We keep building small machines (labellers, feeders, little indexing tables) with a stepper in one place, its drive in a cabinet and a loom between them. Every one gets wired differently, and nobody notices when an axis loses steps. I want a stepper servo with the feedback and drive built in. It takes 24 V and commands over RS-232, reads three sensors, and tells the machine where its shaft is in steps of 0.2 degrees or finer. The fitters use stripped wires and a screwdriver.

It has to drop into our existing mounts: NEMA 23 face, 38.1 mm pilot, four 5 mm holes on a 47.14 mm square, and a 6.35 mm shaft standing out 21 mm with a flat for the coupling. Some mounts take M5 cap screws from the motor's side, others M4 with washers. Nothing may stick out past a 57 mm square, and there's 120 mm behind the mounting face. Keep it under 1.4 kg. It must hold 1.9 N m, turn at up to 500 rpm and draw no more than 70 W. Belts pull on the shaft with up to 75 N, 20 mm ahead of the face, and couplings push it inward with 15 N. The axes are balanced, so nothing has to hold once the power is off, and the machine's emergency stop simply cuts the 24 V.

These live indoors in dry, clean machines, so IP20 will do. If the electronics fail, I want them swapped without opening the motor. We'd build about 10,000 a year, and I'd like the factory cost near €45.

---

**What the shaft has to do**

The hard numbers are 1.9 N m holding, 500 rpm on 24 V, and a 75 N belt pull 20 mm ahead of the face, all inside a 57 mm square and 120 mm of length.

A short stepper with a 4:1 gearbox is tempting. It would need only 1.9 / 4 / 0.9 = 0.53 N m, but it would have to turn at 2,000 rpm. With 50 rotor teeth its current would alternate at 1,667 Hz, and 24 V drives little current through a winding at that rate. The gearbox also costs money and adds backlash that a sensor on the motor can't see. So the drive is direct, with a long stack. Nothing has to hold without power, so there is no brake.

From the mounting face backward I get 11 mm of front bell, 54 mm of stator, 11 mm of rear bell, 14 mm of encoder housing, a 3 mm adapter plate and 15.6 mm of controller: 108.6 mm. Putting the controller on the motor's side would save length, but would take the width from 56.4 to about 72 mm. It goes on the back.

**Getting torque out of 35 mm**

The stator has eight poles of six teeth, in 108 sheets of 0.5 mm electrical steel. The rotor has 50 teeth, which gives 200 full steps a turn. One magnet between two 24 mm segments would be the simplest rotor. But the magnet's face is only 723 mm², and it would have to feed 2,630 mm² of rotor surface. I use two magnets and four 11 mm segments, so each magnet feeds 1,204 mm² per segment. A 2 mm aluminium disc separates the two pairs. The shaft is stainless 303, because a magnetic one would short the magnets.

The two segments of a pair must stand half a tooth apart. Each sheet has its teeth a quarter pitch off the flat in its hole, so turning a segment over gives the offset. One die and one flat on the shaft do it.

Each pole carries 26 turns of 0.55 mm wire, and four coils make a phase of about 1.1 ohm. At 2.8 A rms the copper loses 2 × 2.8² × 1.1 = 17 W cold and 23 W at 100 °C, at 11.8 A/mm². That is high, and the flange has to carry the heat away.

**Keeping an 0.08 mm gap open**

Torque wants a small air gap: the stator's bore is 35 mm and the rotor 34.84 mm. Everything between them must therefore be concentric. Each bell centres in the stator's bore by a 34.99 mm spigot, turned in the same clamping as its bearing pocket. The bore is honed and the rotor ground as finished stacks. I estimate that fits, warm bells and side load together take 0.06 of the 0.08 mm.

The bearings are 608s, 64 mm apart. The belt pull loads the front one with 75 × 90 / 64 = 105 N, far below its ratings of over 1 kN static and 3 kN dynamic. Where the 6.35 mm shaft meets its 8 mm journal, bending gives 75 × 21 / 25.1 = 63 MPa and the torque 38 MPa of shear. Together that is 91 MPa before any notch allowance, against roughly 240 MPa yield. A belt also bends the turning shaft to and fro, and this corner is drawn sharp, so fatigue isn't covered. A wave washer behind the rear bearing pushes the rotor forward with 40 N, or 20 N at the least by my estimate, so a 15 N push alone doesn't unseat it.

**Two sets of screws**

Four long screws through everything would be cheapest, but changing the electronics would then release the bells. Instead four M3 x 75 tie screws enter from the front and thread into the rear bell, their heads 1 mm below the mounting face. Four more M3 screws come from the back and hold only the housing and controller. The two sets stand in opposite pinwheels along the sides, which leaves the corners free. Those corners are recessed over the whole motor, so an M5 cap head or M4 washer seats on the flange's ears.

**Knowing where the shaft is**

An on-axis magnetic sensor is small and cheap, but can be wrong by about a degree until each unit is calibrated. I take a reflective optical head and a 500-line disc, which give 2,000 counts, or 0.18 degrees. The disc sits on a turned hub at the shaft's rear end, 1.8 mm from the head. A moulded bracket centres the encoder board on the rear bell.

**Heat and wires at the back**

Both motor bridges are in one chip with its heat slug on top. I estimate its loss at 3 W. Sending that down through the board would warm the encoder, so a silicone pad leads it up into the finned case. The case clamps the board on four standoffs of the adapter plate, and a polyester sheet insulates the plate.

A nine-way screw terminal takes supply, RS-232 and three sensors; a four-way one carries the motor phases. Inside, four phase leads run from a junction board on the windings through a slit grommet in the rear bell, and four thin leads come from the encoder. Both sets end in plugs under the controller board, with slack folded in the housing. The controller can stand open on the housing's edge while it is plugged in.

**Making 10,000**

Five aluminium pieces have pockets, recessed corners or fins. Milling them from solid would eat the €45, so bells, housing, plate and case are die-cast in A380, with draft, and only the locating faces, the tie screws' seats and the holes that need it are machined. Sheets are stamped with interlocks. Bobbins and encoder bracket are injection moulded. The shaft and hub are turned, and the shaft's seats ground. Film and pad are die-cut. Bearings, magnets, washer, code disc, screws and connectors are bought.

The motor is built upright on the rear bell: washer, wound stator, rotor, front bell, tie screws. The magnets go in unmagnetised, so the rotor doesn't snap against the bore, and one pulse magnetises the closed motor. Encoder, housing and controller follow. For service, four screws release the controller and two plugs free it.

**Check against the brief**

- Mounting face, pilot, holes and shaft: met, except that the holes are 5.3 mm and not 5 mm. M5 heads and M4 washers seat from behind, but a 5 mm hole would leave an M5 screw of up to 4.98 mm almost no play, and four of them couldn't be counted on to go in together. At 5.3 mm, the close fit for M5, each has 0.32 mm. The buyer still has to accept that size, and the fit in the mounts is to be tested.
- Envelope: met, 56.4 mm square and 108.6 mm behind the face. The machine's own wires leave the terminals sideways and have about 9 mm to turn in.
- Mass: met by estimate, about 1,250 of 1,400 g.
- Holding 1.9 N m: to be tested. I estimate 1.96, so there is hardly any margin. That takes full current: at rest the controller halves it, and restores it when the encoder shows the shaft giving way. Warm magnets lose about 0.1% a degree, enough to miss 1.9, so a longer stack has to be worked out; 11 mm of length and 150 g are free for it.
- 500 rpm: to be tested. The current alternates at 417 Hz, where a phase of about 4 mH already has 10 ohm; 4 A peak would need 40 V. Torque there falls to an estimated 0.8 to 1 N m, of which the controller allows 0.8.
- 70 W: to be tested. At 0.8 N m and 500 rpm the shaft takes 42 W, copper up to 17 W and the bridges 3 W, before iron losses. At 1 N m the same sum is already 72 W, and 1.9 N m at 250 rpm would come to 70 W. So at every speed the controller limits the current to what gives the shaft 42 W: 0.8 N m at 500 rpm, and 1.9 N m only up to about 210 rpm. That costs some torque, and the sum is then 62 W cold but 68 W with hot windings. Only 2 W are left for iron losses and logic, so the 42 W must be set lower.
- 75 N side load: the bearing meets it; the shaft's corner needs a radius and a fatigue sum, and the remaining air gap is to be tested.
- 15 N inward: to be tested. With the shaft pointing up, the rotor's weight adds about 4 N, and 19 N is close to the lowest preload of 20 N, so a stronger washer must be chosen.
- Position steps: met, 0.18 degrees. The encoder only counts from where it starts, so after power-up the machine must find its home position with one of the sensors. With its play and the hub's, the disc can stand 0.035 mm off centre, a once-a-turn error of 0.21 degrees; gluing must centre it.
- 24 V, RS-232, three sensors and screwdriver wiring: the terminals are there, without a supply way for the sensors, which must get theirs from the machine's 24 V. Processor, RS-232 chip and converter aren't in the model yet; they must be added, and the ports then tested.
- IP20: met. The terminals are open, but their holes are at most 3 mm wide, so no 12 mm test finger reaches their metal. Nothing seals out dust or water.
- Electronics swapped with the motor closed: met, as the tie screws stay in.
- €45: not costed; every piece still has to be priced. Casting, one sheet die for all rotor segments, direct drive and a single bridge chip serve it.

Some points remain open. Full current without pause needs a metal frame behind the flange; otherwise the controller must fold it back, and 1.9 N m is missed. The buyer must be asked if every mount is metal, and the winding's temperature worked out. The 0.8 mm slot liners are thick, and copper fills only 12.4 of each slot's 66 mm². Without power, as after an emergency stop, only an estimated 0.07 N m of detent holds the shaft. The bridge chip's pins and the read head's pads must be checked against their data sheets before boards are ordered.

design.py (build123d, millimetres) builds the pieces and their assembly, and ends with product, the parts list, where each made piece names the folder of its shop programs. Its other words: bodies: what moves as one, the first standing still; joins: how the copies of a body hold; joints: a tree, each at 0 in the pose drawn; cables: drawn only; order: each copy with the way it comes from, and how far; show: about six seconds of the product at work; stands: false if it is held, hung or bolted down; mounted: what a wall, door or bench holds; in_place: wound, tied or threaded where it sits; carries: the load of its use; yearly: how many are made in a year; spec: the ratings, loads, sizes and flows of such a product; drives: what moves each axis; tools: tool points with their payload; tolerances: datums, sizes and fits that matter, by piece. Part 1 of 2:

FILE: design.py
"""Integrated closed-loop stepper servo: a NEMA 23 hybrid motor, an optical encoder and an RS-232 controller.

Each piece is built with Z along the shaft toward the rear, X up and Y toward the motor terminal.
"""
import functools
import math

from build123d import *


# ---------------------------------------------------------------- frame and lengths
FRAME = 56.4
RECESS, RECESS_R, LOBE_R = 18.8, 4.7, 2.5  # corner recesses that clear an ISO 4762 M5 head or an ISO 7089 M4 washer
FLANGE_T, FLANGE_R, EAR_EDGE_R, EAR_CHAMFER = 5, 2.5, 0.8, 0.4
MOUNT_PITCH, MOUNT_D, MOUNT_CSK = 47.14, 5.3, 6.2  # NEMA 23, with the close fit for M5
PILOT_D, PILOT_H = 38.1, 1.6  # NEMA 23
BELL_L, STACK_L, HOUSING_L, PLATE_T = 11, 54, 14, 3
SCREW_X, SCREW_Y = 24.8, 15.6  # tie screws and housing screws stand in two opposite pinwheels
NOTCH_W, NOTCH_DEPTH = 6.6, 3.4  # open seats of the tie screws' heads
M3, M3_CLEAR, M3_TAP = 3, 3.4, 2.5
TIE_L, TIE_THREAD, HOUSING_SCREW_L, ENCODER_SCREW_L, CASE_SCREW_L, SET_SCREW_L = 75, 18, 25, 12, 10, 4  # the tie screws' tips clock the housing
LEAD_IN = 0.3

# ---------------------------------------------------------------- castings
STOCK = 0.4  # on each machined face
DRAFT_OUT, DRAFT_IN = 1, 2  # cast walls lean out of the die
EAR_FILLET, CAST_FILLET, MOULD_FILLET = 0.25, 0.8, 0.4
ROOM, ROOM_R = 25.5, 3  # the bells' eight-sided room for the coil ends
FRONT_ROOM_DEPTH, REAR_ROOM_DEPTH = 6.6, 8.5
SPIGOT_H, SPIGOT_RELIEF = 1, 0.2  # centres each bell in the stator's bore
CORING_R, CORING_W, CORING_ARC, CORING_DEPTH = 14.4, 3, 50, 5.6  # pockets that thin the bearing boss
SHAFT_HOLE_D = 11
BEARING_RELIEF_D, BEARING_RELIEF = 16, 0.5  # keeps the inner ring free
REGISTER_D, REGISTER_H, REGISTER_PLAY, RIB_PLAY = 51.5, 0.8, 0.1, 0.5  # centres the housing and the plate
REAR_HOLE_D = 15
KEY_W, KEY_H, KEY_PLAY = 3, 1.2, 0.3  # four ribs in the housing clock the plate

# ---------------------------------------------------------------- stator
SHEET, STACK_WITHIN = 0.5, 0.25  # the stator's stack and the rotor's pack are built to their length, with a sheet more or less
POLES, POLE_TEETH, POLE_W = 8, 6, 6
BORE, AIR_GAP, SPIGOT_PLAY = 35, 0.08, 0.01
SHOE_BACK, SLOT_BOTTOM, SLOT_R, SLOT_MOUTH = 19.1, 24.6, 0.5, 1.8
TEETH, GAP_W, GAP_DEPTH = 50, 1.28, 0.9  # teeth are 0.42 of the pitch wide
LOCK_D, LOCK_H = 2.5, 0.25  # half-sheared interlocks
LINER, LINER_L, LINER_DRAFT, LINER_PLAY = 0.8, 26.5, 0.5, 0.05
BOBBIN_OUT, BOBBIN_BORE, BOBBIN_WALL = 25, 36.8, 0.8
GUARD_AT, GUARD_W, BOBBIN_MOUTH, PEG_W = 19.25, 12, 2.3, 3
COIL_FROM, COIL_TO, COIL_T, COIL_IN_W, COIL_IN_R = 20.2, 23.5, 3, 8.2, 0.3  # leaves the winding needle a lane of 2.3
WIRE_D, COIL_END = 0.55, (22.4, 6.5)  # 26 turns; where the two ends rise
LEAD_TAIL, LEAD_TAIL_GAP = 0.9, 0.5  # the leads' clipped solder joints under the junction board, and from there to the coil
JUNCTION_T, JUNCTION_OUT, JUNCTION_BORE = 1, 24.8, 37.2
VOLTS, PHASE_OHMS = 24, 10  # a phase of 1.1 ohm and 3.8 mH, at 500 rpm
COIL_HOLE_D, LEAD_HOLE_D = 0.8, 1
LEAD_Y, LEAD_PITCH, LEAD_D = -22.3, 2.5, 1.4  # four phase leads, AWG 22
LEAD_TURN, LEAD_BEND, LEAD_LAYER = 90, 6, 1.55  # they leave at the top and lie a quarter turn round the encoder, as slack
LEAD_SWING, LEAD_FAN, LEAD_RISE = (22.7, -59, 84.8), (1.5, 1.2), (-9.8, 91)  # radius, angle, z; each next lead in and up; y, z in the window
GROMMET_W, GROMMET_RIM, GROMMET_RIM_T, GROMMET_BARB, GROMMET_SQUEEZE, GROMMET_SLIT = 4, 0.6, 1, 0.4, 0.2, 0.8

# ---------------------------------------------------------------- rotor
SHAFT_D, SHAFT_OUT = 6.35, 21  # NEMA 23
FLAT_DEPTH, FLAT_L = 0.5, 15  # for the coupling's set screw
CENTRE_D = 2  # 60 degree centre holes
SHAFT_SHOULDER = 1  # behind the mounting face
BEARING_BORE, BEARING_D, BEARING_W, INNER_RING_D, SHIELD_D = 8, 22, 7, 12.5, 13.1  # 608
BEARING_PRESS = 0.004  # the middle of k5
BALL_CIRCLE, BALL_D, BALL_PLAY = 15, 4, 0.03
ROTOR_HOLE, ROTOR_PRESS, SEAT_FLAT, SEAT_LEAD_IN = 10, 0.05, 0.7, (0.15, 1)  # 0.02 to 0.08 tight in the punched holes; a flat clocks the segments
COLLAR_D, BEARING_GAP = 11.5, 3.5  # the collar stops the rotor's pack and the front bearing
SEGMENT_SHEETS, ROTOR_LOCK_R, ROTOR_LOCKS = 22, 12, 4
MAGNET_D, MAGNET_BORE, MAGNET_T, ISOLATOR_T = 32, 10.2, 2, 2
WAVE_D, WAVE_BORE, WAVE_T, WAVES, WAVE_ROOM, WAVE_PRESS = 21.6, 16, 0.25, 3, 1.5, 0.15
STUB_D, STUB_L, STUB_FLAT, STUB_PLAY = 5, 4.7, 0.5, 0.02

# ---------------------------------------------------------------- encoder
BRACKET_FLOOR, BRACKET_H, BRACKET_BORE, BRACKET_WALL, BRACKET_SPIGOT = 1.2, 6.5, 24.4, 1.3, 1.5
ENCODER_SCREW_R, ENCODER_SCREW_ANGLE, BRACKET_BOSS_D, KEY_NOTCH_W, KEY_NOTCH_DEPTH = 15, 45, 6.2, 4, 3.6
BRACKET_PEG_D, BRACKET_PEG_R, BRACKET_PEG_ANGLES, BRACKET_PLAY = 1.5, 13.7, (-15, 185), 0.2
ENCODER_THREAD, ENCODER_DRILL = 7, 8.5
HUB_D, HUB_L, HUB_FLANGE_D, HUB_FLANGE_T, HUB_GAP, SET_SCREW_Z = 12, 4.9, 18, 0.8, 0.9, 2.6
DISC_D, DISC_T, TRACK_R = 22, 0.2, 9.5  # 500 lines at 212 to the inch
HEAD_L, HEAD_W, HEAD_H, HEAD_PLAY = 5.1, 4, 1.6, 0.6  # AEDR-8300: its length lies along the disc's bars, the emitter toward the shaft
ENCODER_BOARD_D, ENCODER_BOARD_BORE, ENCODER_BOARD_T = 38, 13.2, 1.2
DUST_COVER_D = 17
SIGNAL_SOCKET_AT, SIGNAL_PITCH, SIGNAL_D = (-11.1, 7.5), 1, 0.6  # JST SH, on both boards
# x, y and turn of the leads' slack, which folds back on itself
SIGNAL_LOOP, SIGNAL_FOLD = ((-11.1, -1, 0), (-15.8, -5.7, -90), (-20.5, -1, -180), (-17.8, 10.2, -210)), 2
SH_W, SH_L, SH_H, SH_PLUG_OUT, PLUG_GRIP = 6, 4.25, 2.9, 2, 0.04

# ---------------------------------------------------------------- adapter plate and controller
PLATE_R_FRONT, PLATE_R_BACK = 0.5, 0.8
CASE_PITCH = 31  # NEMA 17
STANDOFF_D, STANDOFF_H, PLATE_RIB_W = 6.4, 1.6, 2  # the standoffs stand clear of the case's skirt
PLATE_PEGS, PLATE_PEG_D, PLATE_PEG_H, PLATE_PEG_PLAY = ((9.2, 17), (9.2, -17)), 2, 2.9, 0.2  # they locate the board, one way only
WINDOWS = ((-7.4, 7.4, -15.5, 13.8), (-15, 11.5, -11, 11), (0, 14.8, -8.6, 8.6))  # x from, to, y from, to
PIN_RELIEFS, PIN_RELIEF_DEPTH = ((13.5, 18.3, -11.4, 11.4), (-6.8, 6.8, 12.5, 18)), 1  # under the terminals' clipped pins
INSULATOR_T = 0.25
CASE, CASE_CORNER, CASE_WALL, CASE_LIFT = 42.3, 4.2, 1.5, 0.4  # NEMA 17 outline
SEAT_H, DECK_H, CHEEK_H, FIN_H, PANEL_H = 7.5, 10.3, 11.7, 15.2, 15.6
SEAT_FROM, CHEEK_X, CASE_EDGE_R = 12.4, 12.2, 0.8
SINK_X, SINK_Y, TAIL_X, TAIL_DROP = (-18.6, 12.8), (-11.35, 12.15), 11.6, 0.45
PANEL_X, PANEL_Y = -14.6, 0.7
FIN_PITCH, FIN_TIP, FIN_DRAFT, FIN_TIP_R, FIN_ROOT_R, FIN_END_R, TAIL_END_R = 2.4, 1, 1.5, 0.4, 0.5, 1.5, 2.5
FIRST_SHORT_FIN, SHORT_FINS, FIRST_LONG_FIN, LONG_FINS, TAIL_FINS = 11.5, 5, -1.1, 5, 4
CEILING_H, DOME_H, CORNER_BLOCK, PANEL_WALL = 8.1, 13.8, 10.9, 1.5
BLOCK_LIFT, COPPER_FREE = 0.8, 0.8  # the case bears only on the board's bare corners, so far from any copper
BOARD, BOARD_CORNER, BOARD_T, BOARD_HOLE_D = 38.6, 3.2, 1.6, 3.2
BRIDGE_AT, BRIDGE_L, BRIDGE_W, BRIDGE_H = (0, -5.5), 14, 6.1, 1.1  # HTSSOP-44
CANS, FIRST_CAN, CAN_PITCH, CAN_D, CAN_H, CAN_BASE = 3, -8.9, 7.2, 6.3, 7.7, 6.6  # bus capacitors
PAD_T, PAD_SQUEEZE = 1, 0.25
TERMINAL_H, TERMINAL_PIN_L, WIRE_ENTRY_H, CAGE_H, BAY_PLAY = 8.5, 2.6, 2.6, 4.2, 0.4
# ways, pitch, depth, distance of the pins from the axis, pin hole
CONTROL_TERMINAL = (9, 2.54, 6.2, 16.3, 1.1)
MOTOR_TERMINAL = (4, 3.5, 6.6, 16, 1.2)
CONTROL_WAYS = ("VIN", "GND", "RS232_RX", "RS232_TX", "GND", "GND", "S1", "S2", "S3")  # way 1 is next to the motor terminal
PHASE_MOUTH, PHASE_PITCH, PHASE_W, PHASE_L, PHASE_H, PHASE_PLUG_OUT = 4.8, 2, 11.95, 7.6, 2, 3  # Molex Pico-Lock 2.0

# ---------------------------------------------------------------- worked out
AXIS_H = FRAME / 2
FLANGE_PARTING = FLANGE_T - EAR_EDGE_R
STACK_AT = BELL_L
REAR_BELL_AT = STACK_AT + STACK_L
HOUSING_AT = REAR_BELL_AT + BELL_L
PLATE_AT = HOUSING_AT + HOUSING_L
CASE_AT = PLATE_AT + PLATE_T
BOARD_AT = CASE_AT + STANDOFF_H
BOARD_TOP = STANDOFF_H + BOARD_T
STATOR_SHEETS = round(STACK_L / SHEET)
ROTOR_D = BORE - 2 * AIR_GAP
SPIGOT_D = BORE - SPIGOT_PLAY
BOBBIN_H = BOBBIN_WALL + COIL_T + LEAD_TAIL_GAP + LEAD_TAIL
SEGMENT_L = SEGMENT_SHEETS * SHEET
PAIR_L = 2 * SEGMENT_L + MAGNET_T
ROTOR_L = 2 * PAIR_L + ISOLATOR_T
ROTOR_AT = STACK_AT + (STACK_L - ROTOR_L) / 2
PAIRS_AT = (ROTOR_AT, ROTOR_AT + PAIR_L + ISOLATOR_T)
COLLAR_AT = ROTOR_AT - BEARING_GAP
ROTOR_SEAT = (ROTOR_AT, ROTOR_AT + ROTOR_L + BEARING_GAP)
BEARINGS_AT = (COLLAR_AT - BEARING_W, ROTOR_SEAT[1])
WAVE_AT = BEARINGS_AT[1] + BEARING_W
REAR_POCKET = WAVE_AT + WAVE_ROOM - REAR_BELL_AT
BRACKET_AT = HOUSING_AT + REGISTER_H
HUB_AT = BRACKET_AT + BRACKET_FLOOR + HUB_GAP
ENCODER_BOARD_AT = BRACKET_AT + BRACKET_H
SHAFT_END = HUB_AT + STUB_L
STUB_FLAT_AT, STUB_FLAT_FROM = (STUB_D - STUB_PLAY) / 2 - STUB_FLAT, HUB_AT + HUB_FLANGE_T
TOOTH_ANGLE, POLE_ANGLE = 360 / TEETH, 360 / POLES
PEDESTAL_H = BOARD_TOP + BRIDGE_H + PAD_T - PAD_SQUEEZE
CAN_PLACES = [(FIRST_CAN + k * CAN_PITCH, (PANEL_Y + SINK_Y[1]) / 2) for k in range(CANS)]  # along the middle of the dome
GROMMET_L = 3 * LEAD_PITCH + GROMMET_W
BOTTOM = (Align.CENTER, Align.CENTER, Align.MIN)
TOP = (Align.CENTER, Align.CENTER, Align.MAX)


def tan(degrees):
    return math.tan(math.radians(degrees))


def turned(point, degrees):
    c, s = math.cos(math.radians(degrees)), math.sin(math.radians(degrees))
    return point[0] * c - point[1] * s, point[0] * s + point[1] * c


def round_about(point, count):
    return [turned(point, k * 360 / count) for k in range(count)]


def row(count, pitch):
    return [(k - (count - 1) / 2) * pitch for k in range(count)]


LINER_LEAN = LINER_L * tan(LINER_DRAFT)
TIE_HOLES = round_about((SCREW_X, SCREW_Y), 4)
HOUSING_HOLES = round_about((SCREW_X, -SCREW_Y), 4)
MOUNT_HOLES = round_about((MOUNT_PITCH / 2, MOUNT_PITCH / 2), 4)
CASE_HOLES = round_about((CASE_PITCH / 2, CASE_PITCH / 2), 4)
ENCODER_HOLES = round_about(turned((ENCODER_SCREW_R, 0), ENCODER_SCREW_ANGLE), 2)
BRACKET_PEGS = [turned((BRACKET_PEG_R, 0), a) for a in BRACKET_PEG_ANGLES]
STATOR_LOCKS = HOUSING_HOLES
ROTOR_LOCK_PLACES = round_about((ROTOR_LOCK_R, 0), ROTOR_LOCKS)
STATOR_GAP_ANGLES = [k * POLE_ANGLE + a for k in range(POLES) for a in row(POLE_TEETH - 1, TOOTH_ANGLE)]
ROTOR_GAP_ANGLES = [(k + 0.25) * TOOTH_ANGLE for k in range(TEETH)]  # a quarter tooth off the flat, so a segment that is turned over stands half a tooth on
LEADS_X = row(4, LEAD_PITCH)

# Turned outlines as (radius, z); a bell's casting is cut to them.
CLEAR_R = FRAME
FRONT_BELL_TURNED = [
    (SHAFT_HOLE_D / 2, -PILOT_H), (PILOT_D / 2 - LEAD_IN, -PILOT_H), (PILOT_D / 2, LEAD_IN - PILOT_H), (PILOT_D / 2, 0),
    (CLEAR_R, 0), (CLEAR_R, BELL_L), (BORE / 2 + 2, BELL_L), (BORE / 2 + 2, BELL_L - SPIGOT_RELIEF),
    (SPIGOT_D / 2, BELL_L - SPIGOT_RELIEF), (SPIGOT_D / 2, BELL_L + SPIGOT_H - LEAD_IN), (SPIGOT_D / 2 - LEAD_IN, BELL_L + SPIGOT_H),
    (BEARING_D / 2 + LEAD_IN, BELL_L + SPIGOT_H), (BEARING_D / 2, BELL_L + SPIGOT_H - LEAD_IN), (BEARING_D / 2, BEARINGS_AT[0]),
    (BEARING_RELIEF_D / 2, BEARINGS_AT[0]), (BEARING_RELIEF_D / 2, BEARINGS_AT[0] - BEARING_RELIEF),
    (SHAFT_HOLE_D / 2, BEARINGS_AT[0] - BEARING_RELIEF)]
BELL_REGISTER_R = (REGISTER_D - REGISTER_PLAY) / 2
REAR_BELL_TURNED = [
    (REAR_HOLE_D / 2, BELL_L + REGISTER_H), (BELL_REGISTER_R - LEAD_IN, BELL_L + REGISTER_H), (BELL_REGISTER_R, BELL_L + REGISTER_H - LEAD_IN),
    (BELL_REGISTER_R, BELL_L), (CLEAR_R, BELL_L), (CLEAR_R, 0), (BORE / 2 + 2, 0), (BORE / 2 + 2, SPIGOT_RELIEF),
    (SPIGOT_D / 2, SPIGOT_RELIEF), (SPIGOT_D / 2, LEAD_IN - SPIGOT_H), (SPIGOT_D / 2 - LEAD_IN, -SPIGOT_H),
    (BEARING_D / 2 + LEAD_IN, -SPIGOT_H), (BEARING_D / 2, LEAD_IN - SPIGOT_H), (BEARING_D / 2, REAR_POCKET), (REAR_HOLE_D / 2, REAR_POCKET)]
HOUSING_REGISTER_L = 2 * REGISTER_H
HOUSING_TURNED = [
    (0, HOUSING_REGISTER_L), (REGISTER_D / 2, HOUSING_REGISTER_L), (REGISTER_D / 2, LEAD_IN), (REGISTER_D / 2 + LEAD_IN, 0),
    (CLEAR_R, 0), (CLEAR_R, HOUSING_L), (0, HOUSING_L)]
SEAT_R = (ROTOR_HOLE + ROTOR_PRESS) / 2
SEAT_FLAT_AT = SEAT_R - SEAT_FLAT
JOURNAL_R = (BEARING_BORE + BEARING_PRESS) / 2
STUB_R = (STUB_D - STUB_PLAY) / 2
CENTRE_DEPTH = CENTRE_D / 2 / tan(30)
SHAFT_TURNED = [
    (0, CENTRE_DEPTH - SHAFT_OUT), (CENTRE_D / 2, -SHAFT_OUT), (SHAFT_D / 2 - 0.5, -SHAFT_OUT), (SHAFT_D / 2, 0.5 - SHAFT_OUT), (SHAFT_D / 2, SHAFT_SHOULDER),
    (BEARING_BORE / 2 - LEAD_IN, SHAFT_SHOULDER), (JOURNAL_R, SHAFT_SHOULDER + LEAD_IN), (JOURNAL_R, COLLAR_AT),
    (COLLAR_D / 2 - LEAD_IN, COLLAR_AT), (COLLAR_D / 2, COLLAR_AT + LEAD_IN), (COLLAR_D / 2, ROTOR_SEAT[0]), (SEAT_R, ROTOR_SEAT[0]),
    (SEAT_R, ROTOR_SEAT[1] - SEAT_LEAD_IN[1]), (SEAT_R - SEAT_LEAD_IN[0], ROTOR_SEAT[1]), (JOURNAL_R, ROTOR_SEAT[1]),
    (JOURNAL_R, HUB_AT - LEAD_IN), (BEARING_BORE / 2 - LEAD_IN, HUB_AT), (STUB_R, HUB_AT),
    (STUB_R, SHAFT_END - LEAD_IN), (STUB_R - LEAD_IN, SHAFT_END), (CENTRE_D / 2, SHAFT_END), (0, SHAFT_END - CENTRE_DEPTH)]
HUB_TURNED = [
    (STUB_D / 2 + LEAD_IN, 0), (HUB_FLANGE_D / 2, 0), (HUB_FLANGE_D / 2, HUB_FLANGE_T), (HUB_D / 2, HUB_FLANGE_T),
    (HUB_D / 2, HUB_L - LEAD_IN), (HUB_D / 2 - LEAD_IN, HUB_L), (STUB_D / 2, HUB_L), (STUB_D / 2, LEAD_IN)]


# ================================================================ sketches
def level(sketch, z):
    return sketch.moved(Location((0, 0, z)))


def half_section(points):
    with BuildSketch(Plane.XZ) as s:
        Polygon(*points, align=None)
    return s.sketch


def box_outline(x0, x1, y0, y1, radius):
    with BuildSketch() as s:
        with Locations(((x0 + x1) / 2, (y0 + y1) / 2)):
            RectangleRounded(x1 - x0, y1 - y0, radius)
    return s.sketch


def octagon(apothem, radius):
    with BuildSketch() as s:
        RegularPolygon(apothem, POLES, major_radius=False, rotation=POLE_ANGLE / 2)
        fillet(s.vertices(), radius)
    return s.sketch


def cut_square(size, corner, radius):
    with BuildSketch() as s:
        Rectangle(size, size)
        chamfer(s.vertices(), corner)
        fillet(s.vertices(), radius)
    return s.sketch


def motor_outline():
    """The frame's square with its four recessed corners."""
    with BuildSketch() as s:
        Rectangle(FRAME, FRAME)
        with GridLocations(2 * RECESS + FRAME, 2 * RECESS + FRAME, 2, 2):
            RectangleRounded(FRAME, FRAME, RECESS_R, mode=Mode.SUBTRACT)
        fillet([v for v in s.vertices() if max(abs(v.X), abs(v.Y)) > FRAME / 2 - 0.01], LOBE_R)
    return s.sketch


def slot_corners(inset):
    """The winding slot between the first two poles, as (x, y, rounded)."""
    near, far, side = SHOE_BACK + inset, SLOT_BOTTOM - inset, POLE_W / 2 + inset
    half = [(near, side), (far, side)]
    other = [turned((x, -y), POLE_ANGLE) for x, y in reversed(half)]
    middle = tan(POLE_ANGLE / 2)
    return [(near, near * middle, False), *[(*p, True) for p in half], (far, far * middle, False), *[(*p, True) for p in other]]


def slot_outlines(inset, radius):
    with BuildSketch() as one:
        corners = slot_corners(inset)
        Polygon(*[c[:2] for c in corners], align=None)
        fillet([one.vertices().sort_by_distance((x, y, 0))[0] for x, y, rounded in corners if rounded], radius)
    with BuildSketch() as s:
        with PolarLocations(0, POLES):
            add(one.sketch)
    return s.sketch


def slot_mouths(width):
    with BuildSketch() as s:
        with PolarLocations(SHOE_BACK, POLES, POLE_ANGLE / 2):
            Rectangle(8, width)
    return s.sketch


@functools.cache
def stator_blank():
    with BuildSketch() as s:
        add(motor_outline())
        Circle(BORE / 2, mode=Mode.SUBTRACT)
        add(slot_outlines(0, SLOT_R), mode=Mode.SUBTRACT)
        add(slot_mouths(SLOT_MOUTH), mode=Mode.SUBTRACT)
        with Locations(*[Location(turned((BORE / 2, 0), a), a) for a in STATOR_GAP_ANGLES]):
            SlotOverall(2 * GAP_DEPTH, GAP_W, mode=Mode.SUBTRACT)
        with Locations(*TIE_HOLES):
            Circle(M3_CLEAR / 2, mode=Mode.SUBTRACT)
    return s.sketch


def rotor_hole():
    with BuildSketch() as s:
        Circle(ROTOR_HOLE / 2)
        with Locations((0, SEAT_FLAT - ROTOR_HOLE / 2)):
            Rectangle(ROTOR_HOLE, ROTOR_HOLE, align=(Align.CENTER, Align.MAX), mode=Mode.SUBTRACT)
        fillet(s.vertices().group_by(Axis.Y)[0], SHEET)
    return s.sketch


@functools.cache
def rotor_blank():
    with BuildSketch() as s:
        Circle(ROTOR_D / 2)
        with Locations(*[Location(turned((ROTOR_D / 2, 0), a), a) for a in ROTOR_GAP_ANGLES]):
            SlotOverall(2 * GAP_DEPTH, GAP_W, mode=Mode.SUBTRACT)
        add(rotor_hole(), mode=Mode.SUBTRACT)
    return s.sketch


def corner_lands(start):
    """Four corners that reach in to `start`, rounded about the controller's screws."""
    with BuildSketch() as s:
        with GridLocations(2 * start + CASE, 2 * start + CASE, 2, 2):
            RectangleRounded(CASE, CASE, CASE_PITCH / 2 - start)
    return s.sketch


def window_outline():
    with BuildSketch() as s:
        for x0, x1, y0, y1 in WINDOWS:
            Polygon((x0, y0), (x1, y0), (x1, y1), (x0, y1), align=None)
        fillet(s.vertices(), 1)
    return s.sketch


def grommet_outline(more=0.0):
    with BuildSketch() as s:
        with Locations((0, LEAD_Y)):
            SlotOverall(GROMMET_L + 2 * more, GROMMET_W + 2 * more)
    return s.sketch


# ================================================================ bells, housing and plate
def bell_cores(depth, pocket):
    """What the die hollows out of a bell, from the stack's side (z = 0) outward: the coil room, the bearing pocket and the coring."""
    mouth = -SPIGOT_H - STOCK
    with BuildSketch(Plane.XY.offset(mouth)) as coring:
        for k in range(4):
            with BuildLine() as arc:
                CenterArc((0, 0), CORING_R, 90 * k - CORING_ARC / 2, CORING_ARC)
            SlotArc(arc.line.edge(), CORING_W)
    with BuildPart() as cores:
        extrude(level(octagon(ROOM, ROOM_R), mouth), depth - mouth, taper=DRAFT_IN)
        with Locations((0, 0, mouth)):
            ring = SPIGOT_D / 2 + STOCK
            Cone(ring, ring + (depth - mouth) * tan(DRAFT_IN), depth - mouth, align=BOTTOM, mode=Mode.SUBTRACT)
        extrude(coring.sketch, CORING_DEPTH - mouth, taper=DRAFT_IN)
        with Locations((0, 0, mouth)):
            seat, deep = BEARING_D / 2 - STOCK, pocket - STOCK - mouth
            Cone(seat, seat - deep * tan(DRAFT_IN), deep, align=BOTTOM)
        fillet([edge for core in cores.solids() for edge in core.edges().group_by(Axis.Z)[-1]], CAST_FILLET)
    return cores.part


def front_bell_cores():
    return bell_cores(FRONT_ROOM_DEPTH, BELL_L - BEARINGS_AT[0]).moved(Location((0, 0, BELL_L), (0, 180, 0)))


@functools.cache
def front_bell_casting():
    """Parted where the ears' rounded edges begin."""
    with BuildSketch(Plane.XY.offset(FLANGE_PARTING)) as flange:
        RectangleRounded(FRAME, FRAME, FLANGE_R)
    with BuildPart() as body:
        extrude(level(motor_outline(), FLANGE_PARTING), BELL_L + STOCK - FLANGE_PARTING, taper=DRAFT_OUT)
    with BuildPart() as blend:  # the body blends into the back of the four ears
        with Locations((0, 0, FLANGE_T)):
            Box(2 * FRAME, 2 * FRAME, EAR_EDGE_R, align=TOP)
        add(body.part)
        fillet([e for e in blend.edges().filter_by_position(Axis.Z, FLANGE_T - 0.01, FLANGE_T + 0.01) if e.center().length < FRAME * 0.8], EAR_FILLET)
    with BuildPart() as bell:
        extrude(flange.sketch, EAR_EDGE_R + EAR_FILLET, taper=DRAFT_OUT)
        fillet(bell.edges().group_by(Axis.Z)[-1], EAR_EDGE_R + EAR_FILLET)
        add(body.part)
        add(blend.part, mode=Mode.INTERSECT)
        extrude(flange.sketch, FLANGE_PARTING + STOCK, dir=(0, 0, -1), taper=DRAFT_OUT)
        with Locations(*[(x, y, FLANGE_T) for x, y in MOUNT_HOLES]):  # cast chamfers
            Cone(MOUNT_D / 2 - 0.1, MOUNT_D / 2 + EAR_CHAMFER, EAR_CHAMFER + 0.1, align=TOP, mode=Mode.SUBTRACT)
        with Locations((0, 0, -STOCK)):
            Cone(PILOT_D / 2 + STOCK - PILOT_H * tan(DRAFT_IN), PILOT_D / 2 + STOCK, PILOT_H, align=TOP)
        with Locations((0, 0, BELL_L + STOCK)):
            Cylinder(BORE / 2 + 2, SPIGOT_H, align=BOTTOM)
        add(front_bell_cores(), mode=Mode.SUBTRACT)
        with Locations((0, 0, -PILOT_H - STOCK)):
            Cone(SHAFT_HOLE_D / 2 - STOCK - 0.2, SHAFT_HOLE_D / 2 - STOCK, PILOT_H + BEARINGS_AT[0] + 2 * STOCK, align=BOTTOM, mode=Mode.SUBTRACT)
    return bell.part


def make_front_bell():
    with BuildPart() as bell:
        add(front_bell_casting())
        revolve(half_section(FRONT_BELL_TURNED), Axis.Z, mode=Mode.INTERSECT)
        with BuildSketch():
            for k in range(4):
                with Locations(Location(turned((SCREW_X + NOTCH_W / 2, SCREW_Y), 90 * k), 90 * k)):
                    SlotCenterToCenter(NOTCH_W, NOTCH_W)
        extrude(amount=NOTCH_DEPTH, mode=Mode.SUBTRACT)
        with Locations(*TIE_HOLES):
            Hole(M3_CLEAR / 2)
        with Locations(*[Location((x, y, 0), (180, 0, 0)) for x, y in MOUNT_HOLES]):
            CounterSinkHole(MOUNT_D / 2, MOUNT_CSK / 2, FLANGE_T + 1, 90)
    return bell.part


@functools.cache
def rear_bell_casting():
    back = BELL_L + REGISTER_H + STOCK
    with BuildPart() as bell:
        extrude(level(motor_outline(), -STOCK), BELL_L + 2 * STOCK, taper=DRAFT_OUT)
        with Locations((0, 0, back)):
            Cone(BELL_REGISTER_R + STOCK, BELL_REGISTER_R + STOCK - REGISTER_H * tan(DRAFT_IN), REGISTER_H, align=TOP)
        with Locations((0, 0, -STOCK)):
            Cylinder(BORE / 2 + 2, SPIGOT_H, align=TOP)
        add(bell_cores(REAR_ROOM_DEPTH, REAR_POCKET), mode=Mode.SUBTRACT)
        with Locations((0, 0, back)):
            Cone(REAR_HOLE_D / 2 - STOCK - 0.15, REAR_HOLE_D / 2 - STOCK, back - REAR_POCKET + STOCK, align=TOP, mode=Mode.SUBTRACT)
        extrude(level(grommet_outline().rotate(Axis.Z, LEAD_TURN), back), back - REAR_ROOM_DEPTH, dir=(0, 0, -1), taper=DRAFT_IN, mode=Mode.SUBTRACT)
    return bell.part


def make_rear_bell():
    with BuildPart() as bell:
        add(rear_bell_casting())
        revolve(half_section(REAR_BELL_TURNED), Axis.Z, mode=Mode.INTERSECT)
        with Locations(*TIE_HOLES, *HOUSING_HOLES):
            Hole(M3 / 2)
        with Locations(*[(x, y, BELL_L + REGISTER_H) for x, y in ENCODER_HOLES]):
            Hole(M3 / 2, ENCODER_THREAD)
            Hole(M3_TAP / 2, ENCODER_DRILL)
    return bell.part


@functools.cache
def housing_casting():
    back, long = HOUSING_L + STOCK, HOUSING_L + 2 * STOCK
    with BuildSketch(Plane.XY.offset(back)) as room:
        Circle(REGISTER_D / 2)
        with PolarLocations(REGISTER_D / 2, 4, 45):
            RectangleRounded(2 * KEY_H, KEY_W, 0.3, mode=Mode.SUBTRACT)
    with BuildPart() as housing:
        extrude(level(motor_outline(), back), long, dir=(0, 0, -1), taper=DRAFT_OUT)
        extrude(room.sketch, long, dir=(0, 0, -1), taper=DRAFT_IN, mode=Mode.SUBTRACT)
    return housing.part


def make_encoder_housing():
    with BuildPart() as housing:
        add(housing_casting())
        revolve(half_section(HOUSING_TURNED), Axis.Z, mode=Mode.INTERSECT)
        with Locations(*TIE_HOLES, *HOUSING_HOLES):
            Hole(M3_CLEAR / 2)
    return housing.part


def plate_window():
    with BuildPart() as window:
        extrude(level(window_outline(), PLATE_T), PLATE_T, dir=(0, 0, -1), taper=-DRAFT_IN)
    return window.part


@functools.cache
def plate_casting():
    rib = (REGISTER_D - RIB_PLAY) / 2
    with BuildPart() as plate:
        extrude(level(motor_outline(), PLATE_R_FRONT), PLATE_T - PLATE_R_FRONT, taper=DRAFT_IN)
        fillet(plate.edges().group_by(Axis.Z)[-1], PLATE_R_BACK)
        extrude(level(motor_outline(), PLATE_R_FRONT), PLATE_R_FRONT, dir=(0, 0, -1), taper=30)
        revolve(half_section([(rib, 0), (rib - 0.1, -1.2), (rib - PLATE_RIB_W + 0.1, -1.2), (rib - PLATE_RIB_W, 0)]), Axis.Z)
        with BuildSketch():  # gaps in that rib, for the housing's keys
            with PolarLocations(rib, 4, 45):
                Rectangle(3 * PLATE_RIB_W, KEY_W + KEY_PLAY)
        extrude(amount=-PLATE_T, taper=-DRAFT_IN, mode=Mode.SUBTRACT)
        with Locations(*[(x, y, PLATE_T) for x, y in PLATE_PEGS]):
            Cone(PLATE_PEG_D / 2 + STANDOFF_H * tan(DRAFT_OUT), PLATE_PEG_D / 2 - (PLATE_PEG_H - STANDOFF_H) * tan(DRAFT_OUT), PLATE_PEG_H, align=BOTTOM)
        chamfer(plate.edges().group_by(Axis.Z)[-1], LEAD_IN)
        with Locations(*[(x, y, PLATE_T) for x, y in CASE_HOLES]):
            Cone(STANDOFF_D / 2, STANDOFF_D / 2 - 0.1, STANDOFF_H, align=BOTTOM)
        for sides in PIN_RELIEFS:
            extrude(level(box_outline(*sides, 1), PLATE_T), PIN_RELIEF_DEPTH, dir=(0, 0, -1), taper=10, mode=Mode.SUBTRACT)
        add(plate_window(), mode=Mode.SUBTRACT)
        with Locations(*TIE_HOLES, *HOUSING_HOLES):
            Cone(M3_CLEAR / 2 + PLATE_T * tan(DRAFT_IN), M3_CLEAR / 2, PLATE_T, align=BOTTOM, mode=Mode.SUBTRACT)
    return plate.part


def make_adapter_plate():
    with BuildPart() as plate:
        add(plate_casting())
        with Locations(*CASE_HOLES):
            Hole(M3 / 2)
    return plate.part


# ================================================================ stator and rotor
def lamination(blank, locks, last):
    """A sheet whose interlocks key into the next one; in the last sheet of a stack they are pierced through."""
    with BuildPart() as sheet:
        extrude(blank, SHEET, dir=(0, 0, 1))
        with Locations(*locks):
            Cylinder(LOCK_D / 2, SHEET if last else LOCK_H, align=BOTTOM, mode=Mode.SUBTRACT)
            if not last:
                with Locations((0, 0, SHEET)):
                    Cylinder(LOCK_D / 2, LOCK_H, align=BOTTOM)
    return sheet.part


def make_stator_lamination():
    return lamination(stator_blank(), STATOR_LOCKS, last=False)


def make_stator_end_sheet():
    return lamination(stator_blank(), STATOR_LOCKS, last=True)


def make_rotor_lamination():
    return lamination(rotor_blank(), ROTOR_LOCK_PLACES, last=False)


def make_rotor_end_sheet():
    return lamination(rotor_blank(), ROTOR_LOCK_PLACES, last=True)


def bobbin_openings():
    """The room inside the eight liners. It narrows toward their tips as their outsides do, so that their walls are even."""
    top = BOBBIN_WALL + MOULD_FILLET
    with BuildPart() as openings:
        extrude(level(slot_outlines(LINER_PLAY + LINER - top * tan(LINER_DRAFT), 0.4), top), top + LINER_L, dir=(0, 0, -1), taper=LINER_DRAFT)
    return openings.part


def bobbin_mouths():
    with BuildPart() as mouths:
        extrude(level(slot_mouths(BOBBIN_MOUTH + 2 * LINER_LEAN), -LINER_L), BOBBIN_WALL + LINER_L, dir=(0, 0, 1), taper=LINER_DRAFT)
    return mouths.part


def make_bobbin():
    """An end plate with a rim, coil guards and eight slot liners."""
    high = BOBBIN_H + JUNCTION_T
    with BuildPart() as bobbin:
        extrude(octagon(BOBBIN_OUT, ROOM_R), high, taper=LINER_DRAFT)
        extrude(level(octagon(BOBBIN_OUT - BOBBIN_WALL, 2), high), high - BOBBIN_WALL, dir=(0, 0, -1), taper=LINER_DRAFT, mode=Mode.SUBTRACT)
        fillet(bobbin.edges().group_by(Axis.Z)[1], MOULD_FILLET)
        with BuildSketch(Plane.XY.offset(BOBBIN_H)):  # four pegs stay, for the junction board
            Rectangle(FRAME, FRAME)
            with PolarLocations(BOBBIN_OUT, 4, POLE_ANGLE):
                Rectangle(4, PEG_W, mode=Mode.SUBTRACT)
        extrude(amount=JUNCTION_T, mode=Mode.SUBTRACT)
        Hole(BOBBIN_BORE / 2)
        with BuildSketch(Plane.XY.offset(BOBBIN_WALL)):
            with PolarLocations(GUARD_AT, POLES):
                RectangleRounded(BOBBIN_WALL, GUARD_W, 0.3)
        extrude(amount=BOBBIN_H - BOBBIN_WALL, taper=LINER_DRAFT)
        extrude(slot_outlines(LINER_PLAY, SLOT_R + 0.3), LINER_L, dir=(0, 0, -1), taper=LINER_DRAFT)
        add(bobbin_openings(), mode=Mode.SUBTRACT)
        add(bobbin_mouths(), mode=Mode.SUBTRACT)
    return bobbin.part


def make_coil():
    long = STACK_L + 2 * BOBBIN_WALL
    with BuildPart() as coil:
        with BuildSketch(Plane.YZ.offset(COIL_FROM)):
            RectangleRounded(COIL_IN_W + 2 * COIL_T, long + 2 * COIL_T, COIL_T + COIL_IN_R)
        extrude(amount=COIL_TO - COIL_FROM)
        fillet(coil.edges().filter_by(Plane.YZ), WIRE_D)
        with BuildSketch(Plane.YZ.offset(COIL_FROM)):
            RectangleRounded(COIL_IN_W, long, COIL_IN_R)
        extrude(amount=COIL_TO - COIL_FROM, mode=Mode.SUBTRACT)
        with Locations(*[(COIL_END[0], side * COIL_END[1], long / 2) for side in (-1, 1)]):
            Cylinder(WIRE_D / 2, BOBBIN_H - BOBBIN_WALL + JUNCTION_T + 0.6, align=BOTTOM)
    return coil.part


def junction_outline():
    with BuildSketch() as s:
        add(octagon(JUNCTION_OUT, ROOM_R))
        with PolarLocations(BOBBIN_OUT, 4, POLE_ANGLE):
            RectangleRounded(2 * BOBBIN_WALL + 0.5, PEG_W + 0.8, 0.5, mode=Mode.SUBTRACT)
        Circle(JUNCTION_BORE / 2, mode=Mode.SUBTRACT)
    return s.sketch


def make_junction_board():
    with BuildPart() as board:
        extrude(junction_outline(), JUNCTION_T)
        for side in (-1, 1):
            with Locations(*round_about((COIL_END[0], side * COIL_END[1]), POLES)):
                Hole(COIL_HOLE_D / 2)
        with Locations(*[(x, LEAD_Y) for x in LEADS_X]):
            Hole(LEAD_HOLE_D / 2)
    return board.part


def make_grommet():
    """The leads of the finished harness are pressed in through its slits; it then snaps into the rear bell, which squeezes it onto them."""
    wall = BELL_L + REGISTER_H - REAR_ROOM_DEPTH
    with BuildPart() as grommet:
        extrude(grommet_outline(GROMMET_RIM), GROMMET_RIM_T)
        extrude(grommet_outline(GROMMET_SQUEEZE), wall, dir=(0, 0, -1), taper=DRAFT_IN)
        extrude(level(grommet_outline(GROMMET_BARB), -wall), GROMMET_RIM_T, dir=(0, 0, -1), taper=30)
        with Locations(*[(x, LEAD_Y) for x in LEADS_X]):
            Hole(LEAD_D / 2)
            Box(GROMMET_SLIT, GROMMET_W, 3 * wall, align=(Align.CENTER, Align.MIN, Align.CENTER), mode=Mode.SUBTRACT)
    return grommet.part


def make_shaft():
    with BuildPart() as shaft:
        revolve(half_section(SHAFT_TURNED), Axis.Z)
        for start, long, at in ((-SHAFT_OUT, FLAT_L, SHAFT_D / 2 - FLAT_DEPTH), (ROTOR_SEAT[0], ROTOR_SEAT[1] - ROTOR_SEAT[0], SEAT_FLAT_AT), (STUB_FLAT_FROM, STUB_L, STUB_FLAT_AT)):
            with Locations((0, -at, start)):
                Box(COLLAR_D, COLLAR_D, long, align=(Align.CENTER, Align.MAX, Align.MIN), mode=Mode.SUBTRACT)
    return shaft.part


def ring(outside, bore, long):
    with BuildPart() as part:
        Cylinder(outside / 2, long, align=BOTTOM)
        Hole(bore / 2)
    return part.part


def make_ring_magnet():
    return ring(MAGNET_D, MAGNET_BORE, MAGNET_T)


def make_isolating_disc():
    return ring(MAGNET_D, MAGNET_BORE, ISOLATOR_T)


def make_bearing_inner_ring():
    with BuildPart() as inner:
        add(ring(INNER_RING_D, BEARING_BORE, BEARING_W))
        with Locations((0, 0, BEARING_W / 2)):
            Torus(BALL_CIRCLE / 2, BALL_D / 2 + BALL_PLAY, mode=Mode.SUBTRACT)
    return inner.part


def make_bearing_outer_ring():
    with BuildPart() as outer:
        Cylinder(BEARING_D / 2, BEARING_W, align=BOTTOM)
        chamfer(outer.edges().filter_by(GeomType.CIRCLE), 0.3)
        Hole(SHIELD_D / 2)
        with Locations((0, 0, BEARING_W / 2)):
            Torus(BALL_CIRCLE / 2, BALL_D / 2)
    return outer.part


def make_wave_washer():
    """Drawn higher than its room, so that it presses."""
    rise = (WAVE_ROOM + WAVE_PRESS - WAVE_T) / 2
    with BuildLine() as rims:
        for across in (WAVE_BORE, WAVE_D):
            Spline([(*turned((across / 2, 0), a), rise * (1 - math.cos(math.radians(WAVES * a)))) for a in range(0, 360, 15)], periodic=True)
    with BuildPart() as washer:
        add(Solid.extrude(Face.make_surface_from_curves(*rims.edges()), (0, 0, WAVE_T)))
    return washer.part


# ================================================================ encoder
def make_encoder_bracket():
    outside = BRACKET_BORE / 2 + BRACKET_WALL
    lean = BRACKET_H * tan(DRAFT_OUT)
    with BuildSketch() as bosses:
        SlotCenterToCenter(2 * ENCODER_SCREW_R, BRACKET_BOSS_D, ENCODER_SCREW_ANGLE)
    with BuildPart() as bracket:
        Cone(outside + lean, outside, BRACKET_H, align=BOTTOM)
        extrude(bosses.sketch, BRACKET_H, taper=DRAFT_OUT)
        with Locations(*BRACKET_PEGS):
            Cone(BRACKET_PEG_D, BRACKET_PEG_D - lean, BRACKET_H, align=BOTTOM)
        Cylinder((REAR_HOLE_D - BRACKET_PLAY) / 2, BRACKET_SPIGOT, align=TOP)
        chamfer(bracket.edges().group_by(Axis.Z)[0], LEAD_IN)
        with Locations((0, 0, BRACKET_FLOOR)):
            Cone(BRACKET_BORE / 2, BRACKET_BORE / 2 + 0.1, BRACKET_H - BRACKET_FLOOR, align=BOTTOM, mode=Mode.SUBTRACT)
        fillet(bracket.edges().filter_by_position(Axis.Z, BRACKET_FLOOR - 0.01, BRACKET_FLOOR + 0.01), MOULD_FILLET)
        Hole(REAR_HOLE_D / 2 - BRACKET_WALL)
        with Locations(*ENCODER_HOLES):
            Cone(M3_CLEAR / 2 - 0.1, M3_CLEAR / 2, BRACKET_H, align=BOTTOM, mode=Mode.SUBTRACT)
        with BuildSketch(Plane.XY.offset(BRACKET_H)):  # lets a key reach the set screw
            with Locations((0, -outside)):
                Rectangle(KEY_NOTCH_W, KEY_NOTCH_W)
        extrude(amount=-KEY_NOTCH_DEPTH, taper=3, mode=Mode.SUBTRACT)
        with BuildSketch(Plane.XY.offset(BRACKET_H)):  # clears the read head
            with Locations((0, outside)):
                Rectangle(HEAD_W + 2 * HEAD_PLAY, HEAD_W)
        extrude(amount=-HEAD_H - HEAD_PLAY, taper=3, mode=Mode.SUBTRACT)
        with Locations(*[(x, y, BRACKET_H) for x, y in BRACKET_PEGS]):
            Cylinder(BRACKET_PEG_D / 2, ENCODER_BOARD_T, align=BOTTOM)
        chamfer(bracket.edges().group_by(Axis.Z)[-1], LEAD_IN)
    return bracket.part


def make_encoder_hub():
    with BuildPart() as hub:
        revolve(half_section(HUB_TURNED), Axis.Z)
        with BuildSketch(Plane.XZ):
            with Locations((0, SET_SCREW_Z)):
                Circle(M3 / 2)
        extrude(amount=HUB_D, mode=Mode.SUBTRACT)
    return hub.part


def make_code_disc():
    return ring(DISC_D, HUB_D + 0.05, DISC_T)


def make_read_head():
    with BuildPart() as head:
        Box(HEAD_W, HEAD_L, HEAD_H, align=TOP)
    return head.part


def make_dust_cover():
    """Shuts the encoder board's hole, and keeps the leads off the turning hub."""
    with BuildPart() as cover:
        Cylinder(DUST_COVER_D / 2, INSULATOR_T, align=BOTTOM)
    return cover.part


def encoder_outline():
    with BuildSketch() as s:
        Circle(ENCODER_BOARD_D / 2)
        Circle(ENCODER_BOARD_BORE / 2, mode=Mode.SUBTRACT)
    return s.sketch


def make_encoder_board():
    with BuildPart() as board:
        extrude(encoder_outline(), ENCODER_BOARD_T)
        with Locations(*ENCODER_HOLES):
            Hole(BOARD_HOLE_D / 2)
        with Locations(*BRACKET_PEGS):
            Hole((BRACKET_PEG_D + BRACKET_PLAY) / 2)
    return board.part


# ================================================================ controller
def terminal_length(terminal):
    return terminal[0] * terminal[1] + 0.5


def bay_outlines(play, radius):
    control, motor = [(t[3] - t[2] / 2 - play, terminal_length(t) / 2 + play) for t in (CONTROL_TERMINAL, MOTOR_TERMINAL)]
    return box_outline(control[0], CASE, -control[1], control[1], radius), box_outline(-motor[1], motor[1], motor[0], CASE, radius)


def case_bays():
    """The two open bays in which the terminals stand, above the sills."""
    with BuildPart() as bays:
        for outline in bay_outlines(BAY_PLAY, 0.5):
            extrude(level(outline, BOARD_TOP), PANEL_H, taper=-DRAFT_OUT)
    return bays.part


def pad_outline():
    return box_outline(-BRIDGE_L / 2, BRIDGE_L / 2, -BRIDGE_W / 2, BRIDGE_W / 2, 1)


@functools.cache
def case_room():
    """The inside: a rebate that locates the case on the board, the room for its parts, a pedestal over the bridges, and a dome for the capacitors."""
    inside = CASE - 2 * CASE_WALL
    with BuildSketch(Plane.XY.offset(BOARD_TOP)) as cross:
        Rectangle(inside - 0.3, inside - 0.3)
        with GridLocations(2 * CORNER_BLOCK + CASE, 2 * CORNER_BLOCK + CASE, 2, 2):
            RectangleRounded(CASE, CASE, 4, mode=Mode.SUBTRACT)
        fillet([v for v in cross.vertices() if max(abs(v.X), abs(v.Y)) > inside / 2 - 0.2], 1)
    with BuildPart() as room:
        extrude(level(cut_square(inside, BOARD_CORNER, 1), CASE_LIFT), BOARD_TOP + BLOCK_LIFT - CASE_LIFT, taper=DRAFT_IN)
        extrude(level(corner_lands(SEAT_FROM), BOARD_TOP), BLOCK_LIFT, taper=-5, mode=Mode.SUBTRACT)
        extrude(cross.sketch, CEILING_H - BOARD_TOP, taper=DRAFT_IN)
        extrude(pad_outline().moved(Location((*BRIDGE_AT, PEDESTAL_H))), CEILING_H - PEDESTAL_H, taper=-5, mode=Mode.SUBTRACT)
        fillet(room.edges().group_by(Axis.Z)[-1], 0.6)
        dome = box_outline(PANEL_X + PANEL_WALL, SINK_X[1] - PANEL_WALL, PANEL_Y + PANEL_WALL, SINK_Y[1] - PANEL_WALL, 1.5)
        extrude(level(dome, CEILING_H - 1), DOME_H - CEILING_H + 1, taper=DRAFT_IN)
        fillet(room.edges().group_by(Axis.Z)[-1], CAST_FILLET)
        with Locations(*[(x, y, BOARD_TOP) for x, y in CASE_HOLES]):
            Cone(M3_CLEAR / 2 + 0.15, M3_CLEAR / 2, SEAT_H - BOARD_TOP, align=BOTTOM)
    return room.part


def fin_bank(first, count, x0, x1, end_radius, drop=0.0):
    """`count` fins along X, from y = first downward, each lower by `drop`; their tips, roots and ends are rounded."""
    lean, foot = tan(FIN_DRAFT), DECK_H - 0.5
    root, outline = FIN_TIP / 2 + (FIN_H - DECK_H) * lean, []
    for k in range(count):
        y, tip = first - k * FIN_PITCH, FIN_TIP / 2 + k * drop * lean
        outline += [(y + root, DECK_H), (y + tip, FIN_H - k * drop), (y - tip, FIN_H - k * drop), (y - root, DECK_H)]
    with BuildSketch(Plane.YZ) as comb:
        Polygon((outline[0][0], foot), *outline, (outline[-1][0], foot), align=None)
        fillet([v for v in comb.vertices() if v.Y > DECK_H + 1], FIN_TIP_R)
        fillet([v for v in comb.vertices() if abs(v.Y - DECK_H) < 0.01 and outline[-1][0] + root < v.X < first], FIN_ROOT_R)
    with BuildSketch(Plane.XZ) as side:
        with Locations(((x0 + x1) / 2, foot)):
            Trapezoid(x1 - x0, FIN_H - foot, 90 - FIN_DRAFT, align=(Align.CENTER, Align.MIN))
        fillet(side.vertices().group_by(Axis.Y)[-1], end_radius)
    with BuildPart() as bank:
        extrude(comb.sketch, CASE, both=True)
        extrude(side.sketch, CASE, both=True, mode=Mode.INTERSECT)
    return bank.part

def heat_sink():
    with BuildPart() as sink:
        extrude(level(box_outline(PANEL_X, SINK_X[1], PANEL_Y, SINK_Y[1], 1.2), DECK_H), PANEL_H - DECK_H, taper=FIN_DRAFT)
        fillet(sink.edges().group_by(Axis.Z)[-1], FIN_TIP_R)
        add(fin_bank(FIRST_SHORT_FIN, SHORT_FINS, SINK_X[0], 0, FIN_END_R))
        add(fin_bank(FIRST_LONG_FIN, LONG_FINS, *SINK_X, FIN_END_R))
        add(fin_bank(FIRST_LONG_FIN - LONG_FINS * FIN_PITCH, TAIL_FINS, -TAIL_X, TAIL_X, TAIL_END_R, TAIL_DROP))
    return sink.part


@functools.cache
def case_outside():
    with BuildPart() as case:
        extrude(level(cut_square(CASE, CASE_CORNER, 2), CASE_LIFT), CHEEK_H - CASE_LIFT, taper=DRAFT_OUT)
        with BuildSketch(Plane.XY.offset(DECK_H)):  # the deck; two cheeks stay beside the motor terminal
            Rectangle(FRAME, FRAME)
            add(box_outline(-CHEEK_X, CHEEK_X, SINK_Y[1] + 2, FRAME, 1), mode=Mode.SUBTRACT)
        extrude(amount=CHEEK_H, taper=-DRAFT_IN, mode=Mode.SUBTRACT)
        fillet(case.edges().group_by(Axis.Z)[-1], CASE_EDGE_R)
        extrude(level(corner_lands(SEAT_FROM), SEAT_H), CHEEK_H, taper=-DRAFT_IN, mode=Mode.SUBTRACT)  # seats of the four screws
        extrude(level(box_outline(SINK_X[1] + 0.15, CASE, -CASE_PITCH / 2, CASE_PITCH / 2, 0.3), SEAT_H), CHEEK_H, taper=-DRAFT_OUT, mode=Mode.SUBTRACT)
        add(heat_sink())
    return case.part


def make_controller_case():
    with BuildPart() as case:
        add(case_outside())
        add(case_room(), mode=Mode.SUBTRACT)
        add(case_bays(), mode=Mode.SUBTRACT)
    return case.part


def controller_outline():
    return cut_square(BOARD, BOARD_CORNER, 1)


def make_controller_board():
    with BuildPart() as board:
        extrude(controller_outline(), BOARD_T)
        with Locations(*CASE_HOLES):
            Hole(M3_CLEAR / 2)
        with Locations(*PLATE_PEGS):
            Hole((PLATE_PEG_D + PLATE_PEG_PLAY) / 2)
        with Locations(*[(CONTROL_TERMINAL[3], y) for y in row(*CONTROL_TERMINAL[:2])]):
            Hole(CONTROL_TERMINAL[4] / 2)
        with Locations(*[(x, MOTOR_TERMINAL[3]) for x in row(*MOTOR_TERMINAL[:2])]):
            Hole(MOTOR_TERMINAL[4] / 2)
    return board.part


def insulator_outline():
    with BuildSketch() as s:
        Rectangle(BOARD, BOARD)
        with GridLocations(CASE_PITCH + STANDOFF_D, CASE_PITCH + STANDOFF_D, 2, 2):
            RectangleRounded(2 * STANDOFF_D + 0.4, 2 * STANDOFF_D + 0.4, STANDOFF_D / 2, mode=Mode.SUBTRACT)
        add(window_outline(), mode=Mode.SUBTRACT)
        with Locations(*[(x, math.copysign(BOARD / 2, y)) for x, y in PLATE_PEGS]):
            RectangleRounded(PLATE_PEG_D + 0.6, BOARD - 2 * PLATE_PEGS[0][1] + PLATE_PEG_D + 0.6, 1, mode=Mode.SUBTRACT)
    return s.sketch


def make_insulating_sheet():
    with BuildPart() as sheet:
        extrude(insulator_outline(), INSULATOR_T)
    return sheet.part


def make_thermal_pad():
    with BuildPart() as pad:
        extrude(pad_outline(), PAD_T)
    return pad.part


def make_bridge():
    """HTSSOP-44; its heat slug lies flush in its top."""
    with BuildPart() as chip:
        Box(BRIDGE_L, BRIDGE_W, BRIDGE_H, align=BOTTOM)
        with GridLocations(0.635, BRIDGE_W + 1, 22, 2):
            Box(0.25, 1, 0.2, align=BOTTOM)
    return chip.part


def make_bus_capacitor():
    with BuildPart() as can:
        Box(CAN_BASE, CAN_BASE, 2, align=BOTTOM)
        Cylinder(CAN_D / 2, CAN_H, align=BOTTOM)
        fillet(can.edges().group_by(Axis.Z)[-1], 0.4)
    return can.part


def cage_body(terminal):
    pitch, deep = terminal[1:3]
    with BuildPart() as body:
        with Locations((0, 0, WIRE_ENTRY_H)):
            Box(deep - 2, pitch - 0.6, CAGE_H)
    return body.part


def terminal_block(terminal):
    """The housing of a screw terminal; wires enter from +X."""
    ways, pitch, deep = terminal[:3]
    with BuildPart() as block:
        with BuildSketch(Plane.XZ):
            Polygon((-deep / 2, 0), (deep / 2, 0), (deep / 2, 5), (deep / 2 - 1.1, TERMINAL_H), (1.1 - deep / 2, TERMINAL_H), (-deep / 2, 5), align=None)
        extrude(amount=terminal_length(terminal) / 2, both=True)
        with GridLocations(0, pitch, 1, ways):
            add(cage_body(terminal), mode=Mode.SUBTRACT)
            Hole(pitch / 2 - 0.3)
            with Locations((deep / 2, 0, WIRE_ENTRY_H)):
                Box(2, pitch - 0.9, 3, mode=Mode.SUBTRACT)
    return block.part


def terminal_cage(terminal):
    """One way's cage, with its slotted screw and its pin, which is clipped after soldering."""
    pitch, deep, _, hole = terminal[1:]
    with BuildPart() as cage:
        add(cage_body(terminal))
        with Locations((1, 0, WIRE_ENTRY_H)):
            Box(deep - 2, pitch - 1.2, 1.8, mode=Mode.SUBTRACT)
        Cylinder(pitch / 2 - 0.35, TERMINAL_H - 0.8, align=BOTTOM)
        with Locations((0, 0, TERMINAL_H - 0.8)):
            Box(pitch, 0.4, 0.6, align=TOP, mode=Mode.SUBTRACT)
        Cylinder(hole / 2 - 0.1, TERMINAL_PIN_L, align=TOP)
    return cage.part


def make_control_terminal():
    return terminal_block(CONTROL_TERMINAL)


def make_control_terminal_cage():
    return terminal_cage(CONTROL_TERMINAL)


def make_motor_terminal():
    return terminal_block(MOTOR_TERMINAL)


def make_motor_terminal_cage():
    return terminal_cage(MOTOR_TERMINAL)


def plug_body(wide, high, inside, out, z, grip):
    """A keyed plug that enters its socket toward +Y; y = 0 is the socket's mouth."""
    with BuildPart() as plug:
        with Locations((0, (inside - out) / 2, z)):
            Box(wide + grip, inside + out, high + grip)
            with Locations((wide / 4, 0, high / 2)):
                Box(0.8, inside + out, 0.6)
    return plug.part


def phase_plug_body(grip):
    return plug_body(PHASE_W - 1.6, PHASE_H - 0.5, 5.5, PHASE_PLUG_OUT, PHASE_H / 2, grip)


def make_phase_plug():
    return phase_plug_body(PLUG_GRIP)


def make_phase_socket():
    with BuildPart() as socket:
        Box(PHASE_W, PHASE_L, PHASE_H, align=(Align.CENTER, Align.MIN, Align.MIN))
        add(phase_plug_body(0), mode=Mode.SUBTRACT)
    return socket.part


def signal_plug_body(grip):
    return plug_body(SH_W - 1, SH_H - 1.3, 3, SH_PLUG_OUT, SH_H / 2, grip)


def make_signal_plug():
    return signal_plug_body(PLUG_GRIP)


def make_signal_socket():
    with BuildPart() as socket:
        Box(SH_W, SH_L, SH_H, align=(Align.CENTER, Align.MIN, Align.MIN))
        add(signal_plug_body(0), mode=Mode.SUBTRACT)
    return socket.part


# ================================================================ screws
def shank(long):
    return half_section([(0, 0), (0, -long), (M3 / 2 - 0.35, -long), (M3 / 2, 0.35 - long), (M3 / 2, 0)])


def cap_screw(long):
    """ISO 4762 M3."""
    with BuildPart() as screw:
        Cylinder(2.75, 3, align=BOTTOM)
        chamfer(screw.edges().group_by(Axis.Z)[-1], 0.3)
        revolve(shank(long), Axis.Z)
        with BuildSketch(Plane.XY.offset(3)):
            RegularPolygon(1.25, 6, major_radius=False)
        extrude(amount=-1.65, mode=Mode.SUBTRACT)
    return screw.part


def make_housing_screw():
    return cap_screw(HOUSING_SCREW_L)


def make_encoder_screw():
    return cap_screw(ENCODER_SCREW_L)


def make_controller_screw():
    return cap_screw(CASE_SCREW_L)


def make_tie_screw():
    """The head is that of ISO 7045 M3."""
    with BuildPart() as screw:
        Cylinder(2.8, 2.4, align=BOTTOM)
        fillet(screw.edges().group_by(Axis.Z)[-1], 1.3)
        revolve(shank(TIE_L), Axis.Z)
        with Locations((0, 0, 2.4)):
            for angle in (0, 90):
                Box(3, 0.7, 1.4, rotation=(0, 0, angle), align=TOP, mode=Mode.SUBTRACT)
    return screw.part


def make_set_screw():
    """ISO 4026 M3."""
    with BuildPart() as screw:
        revolve(shank(SET_SCREW_L), Axis.Z)
        with BuildSketch():
            RegularPolygon(0.75, 6, major_radius=False)
        extrude(amount=-1.2, mode=Mode.SUBTRACT)
    return screw.part


# ================================================================ assembly
def place(z, x=0.0, y=0.0, turn=0.0, over=False):
    """A piece's place: z behind the mounting face, x up and y toward the motor terminal; `over` turns it to face the front."""
    return Location(Plane((z, -y, AXIS_H + x), x_dir=(0, 0, 1), z_dir=(1, 0, 0))) * Rot(0, 0, turn) * Rot(0, 180 * over, 0)


def point(z, x=0.0, y=0.0):
    return [z, -y, AXIS_H + x]
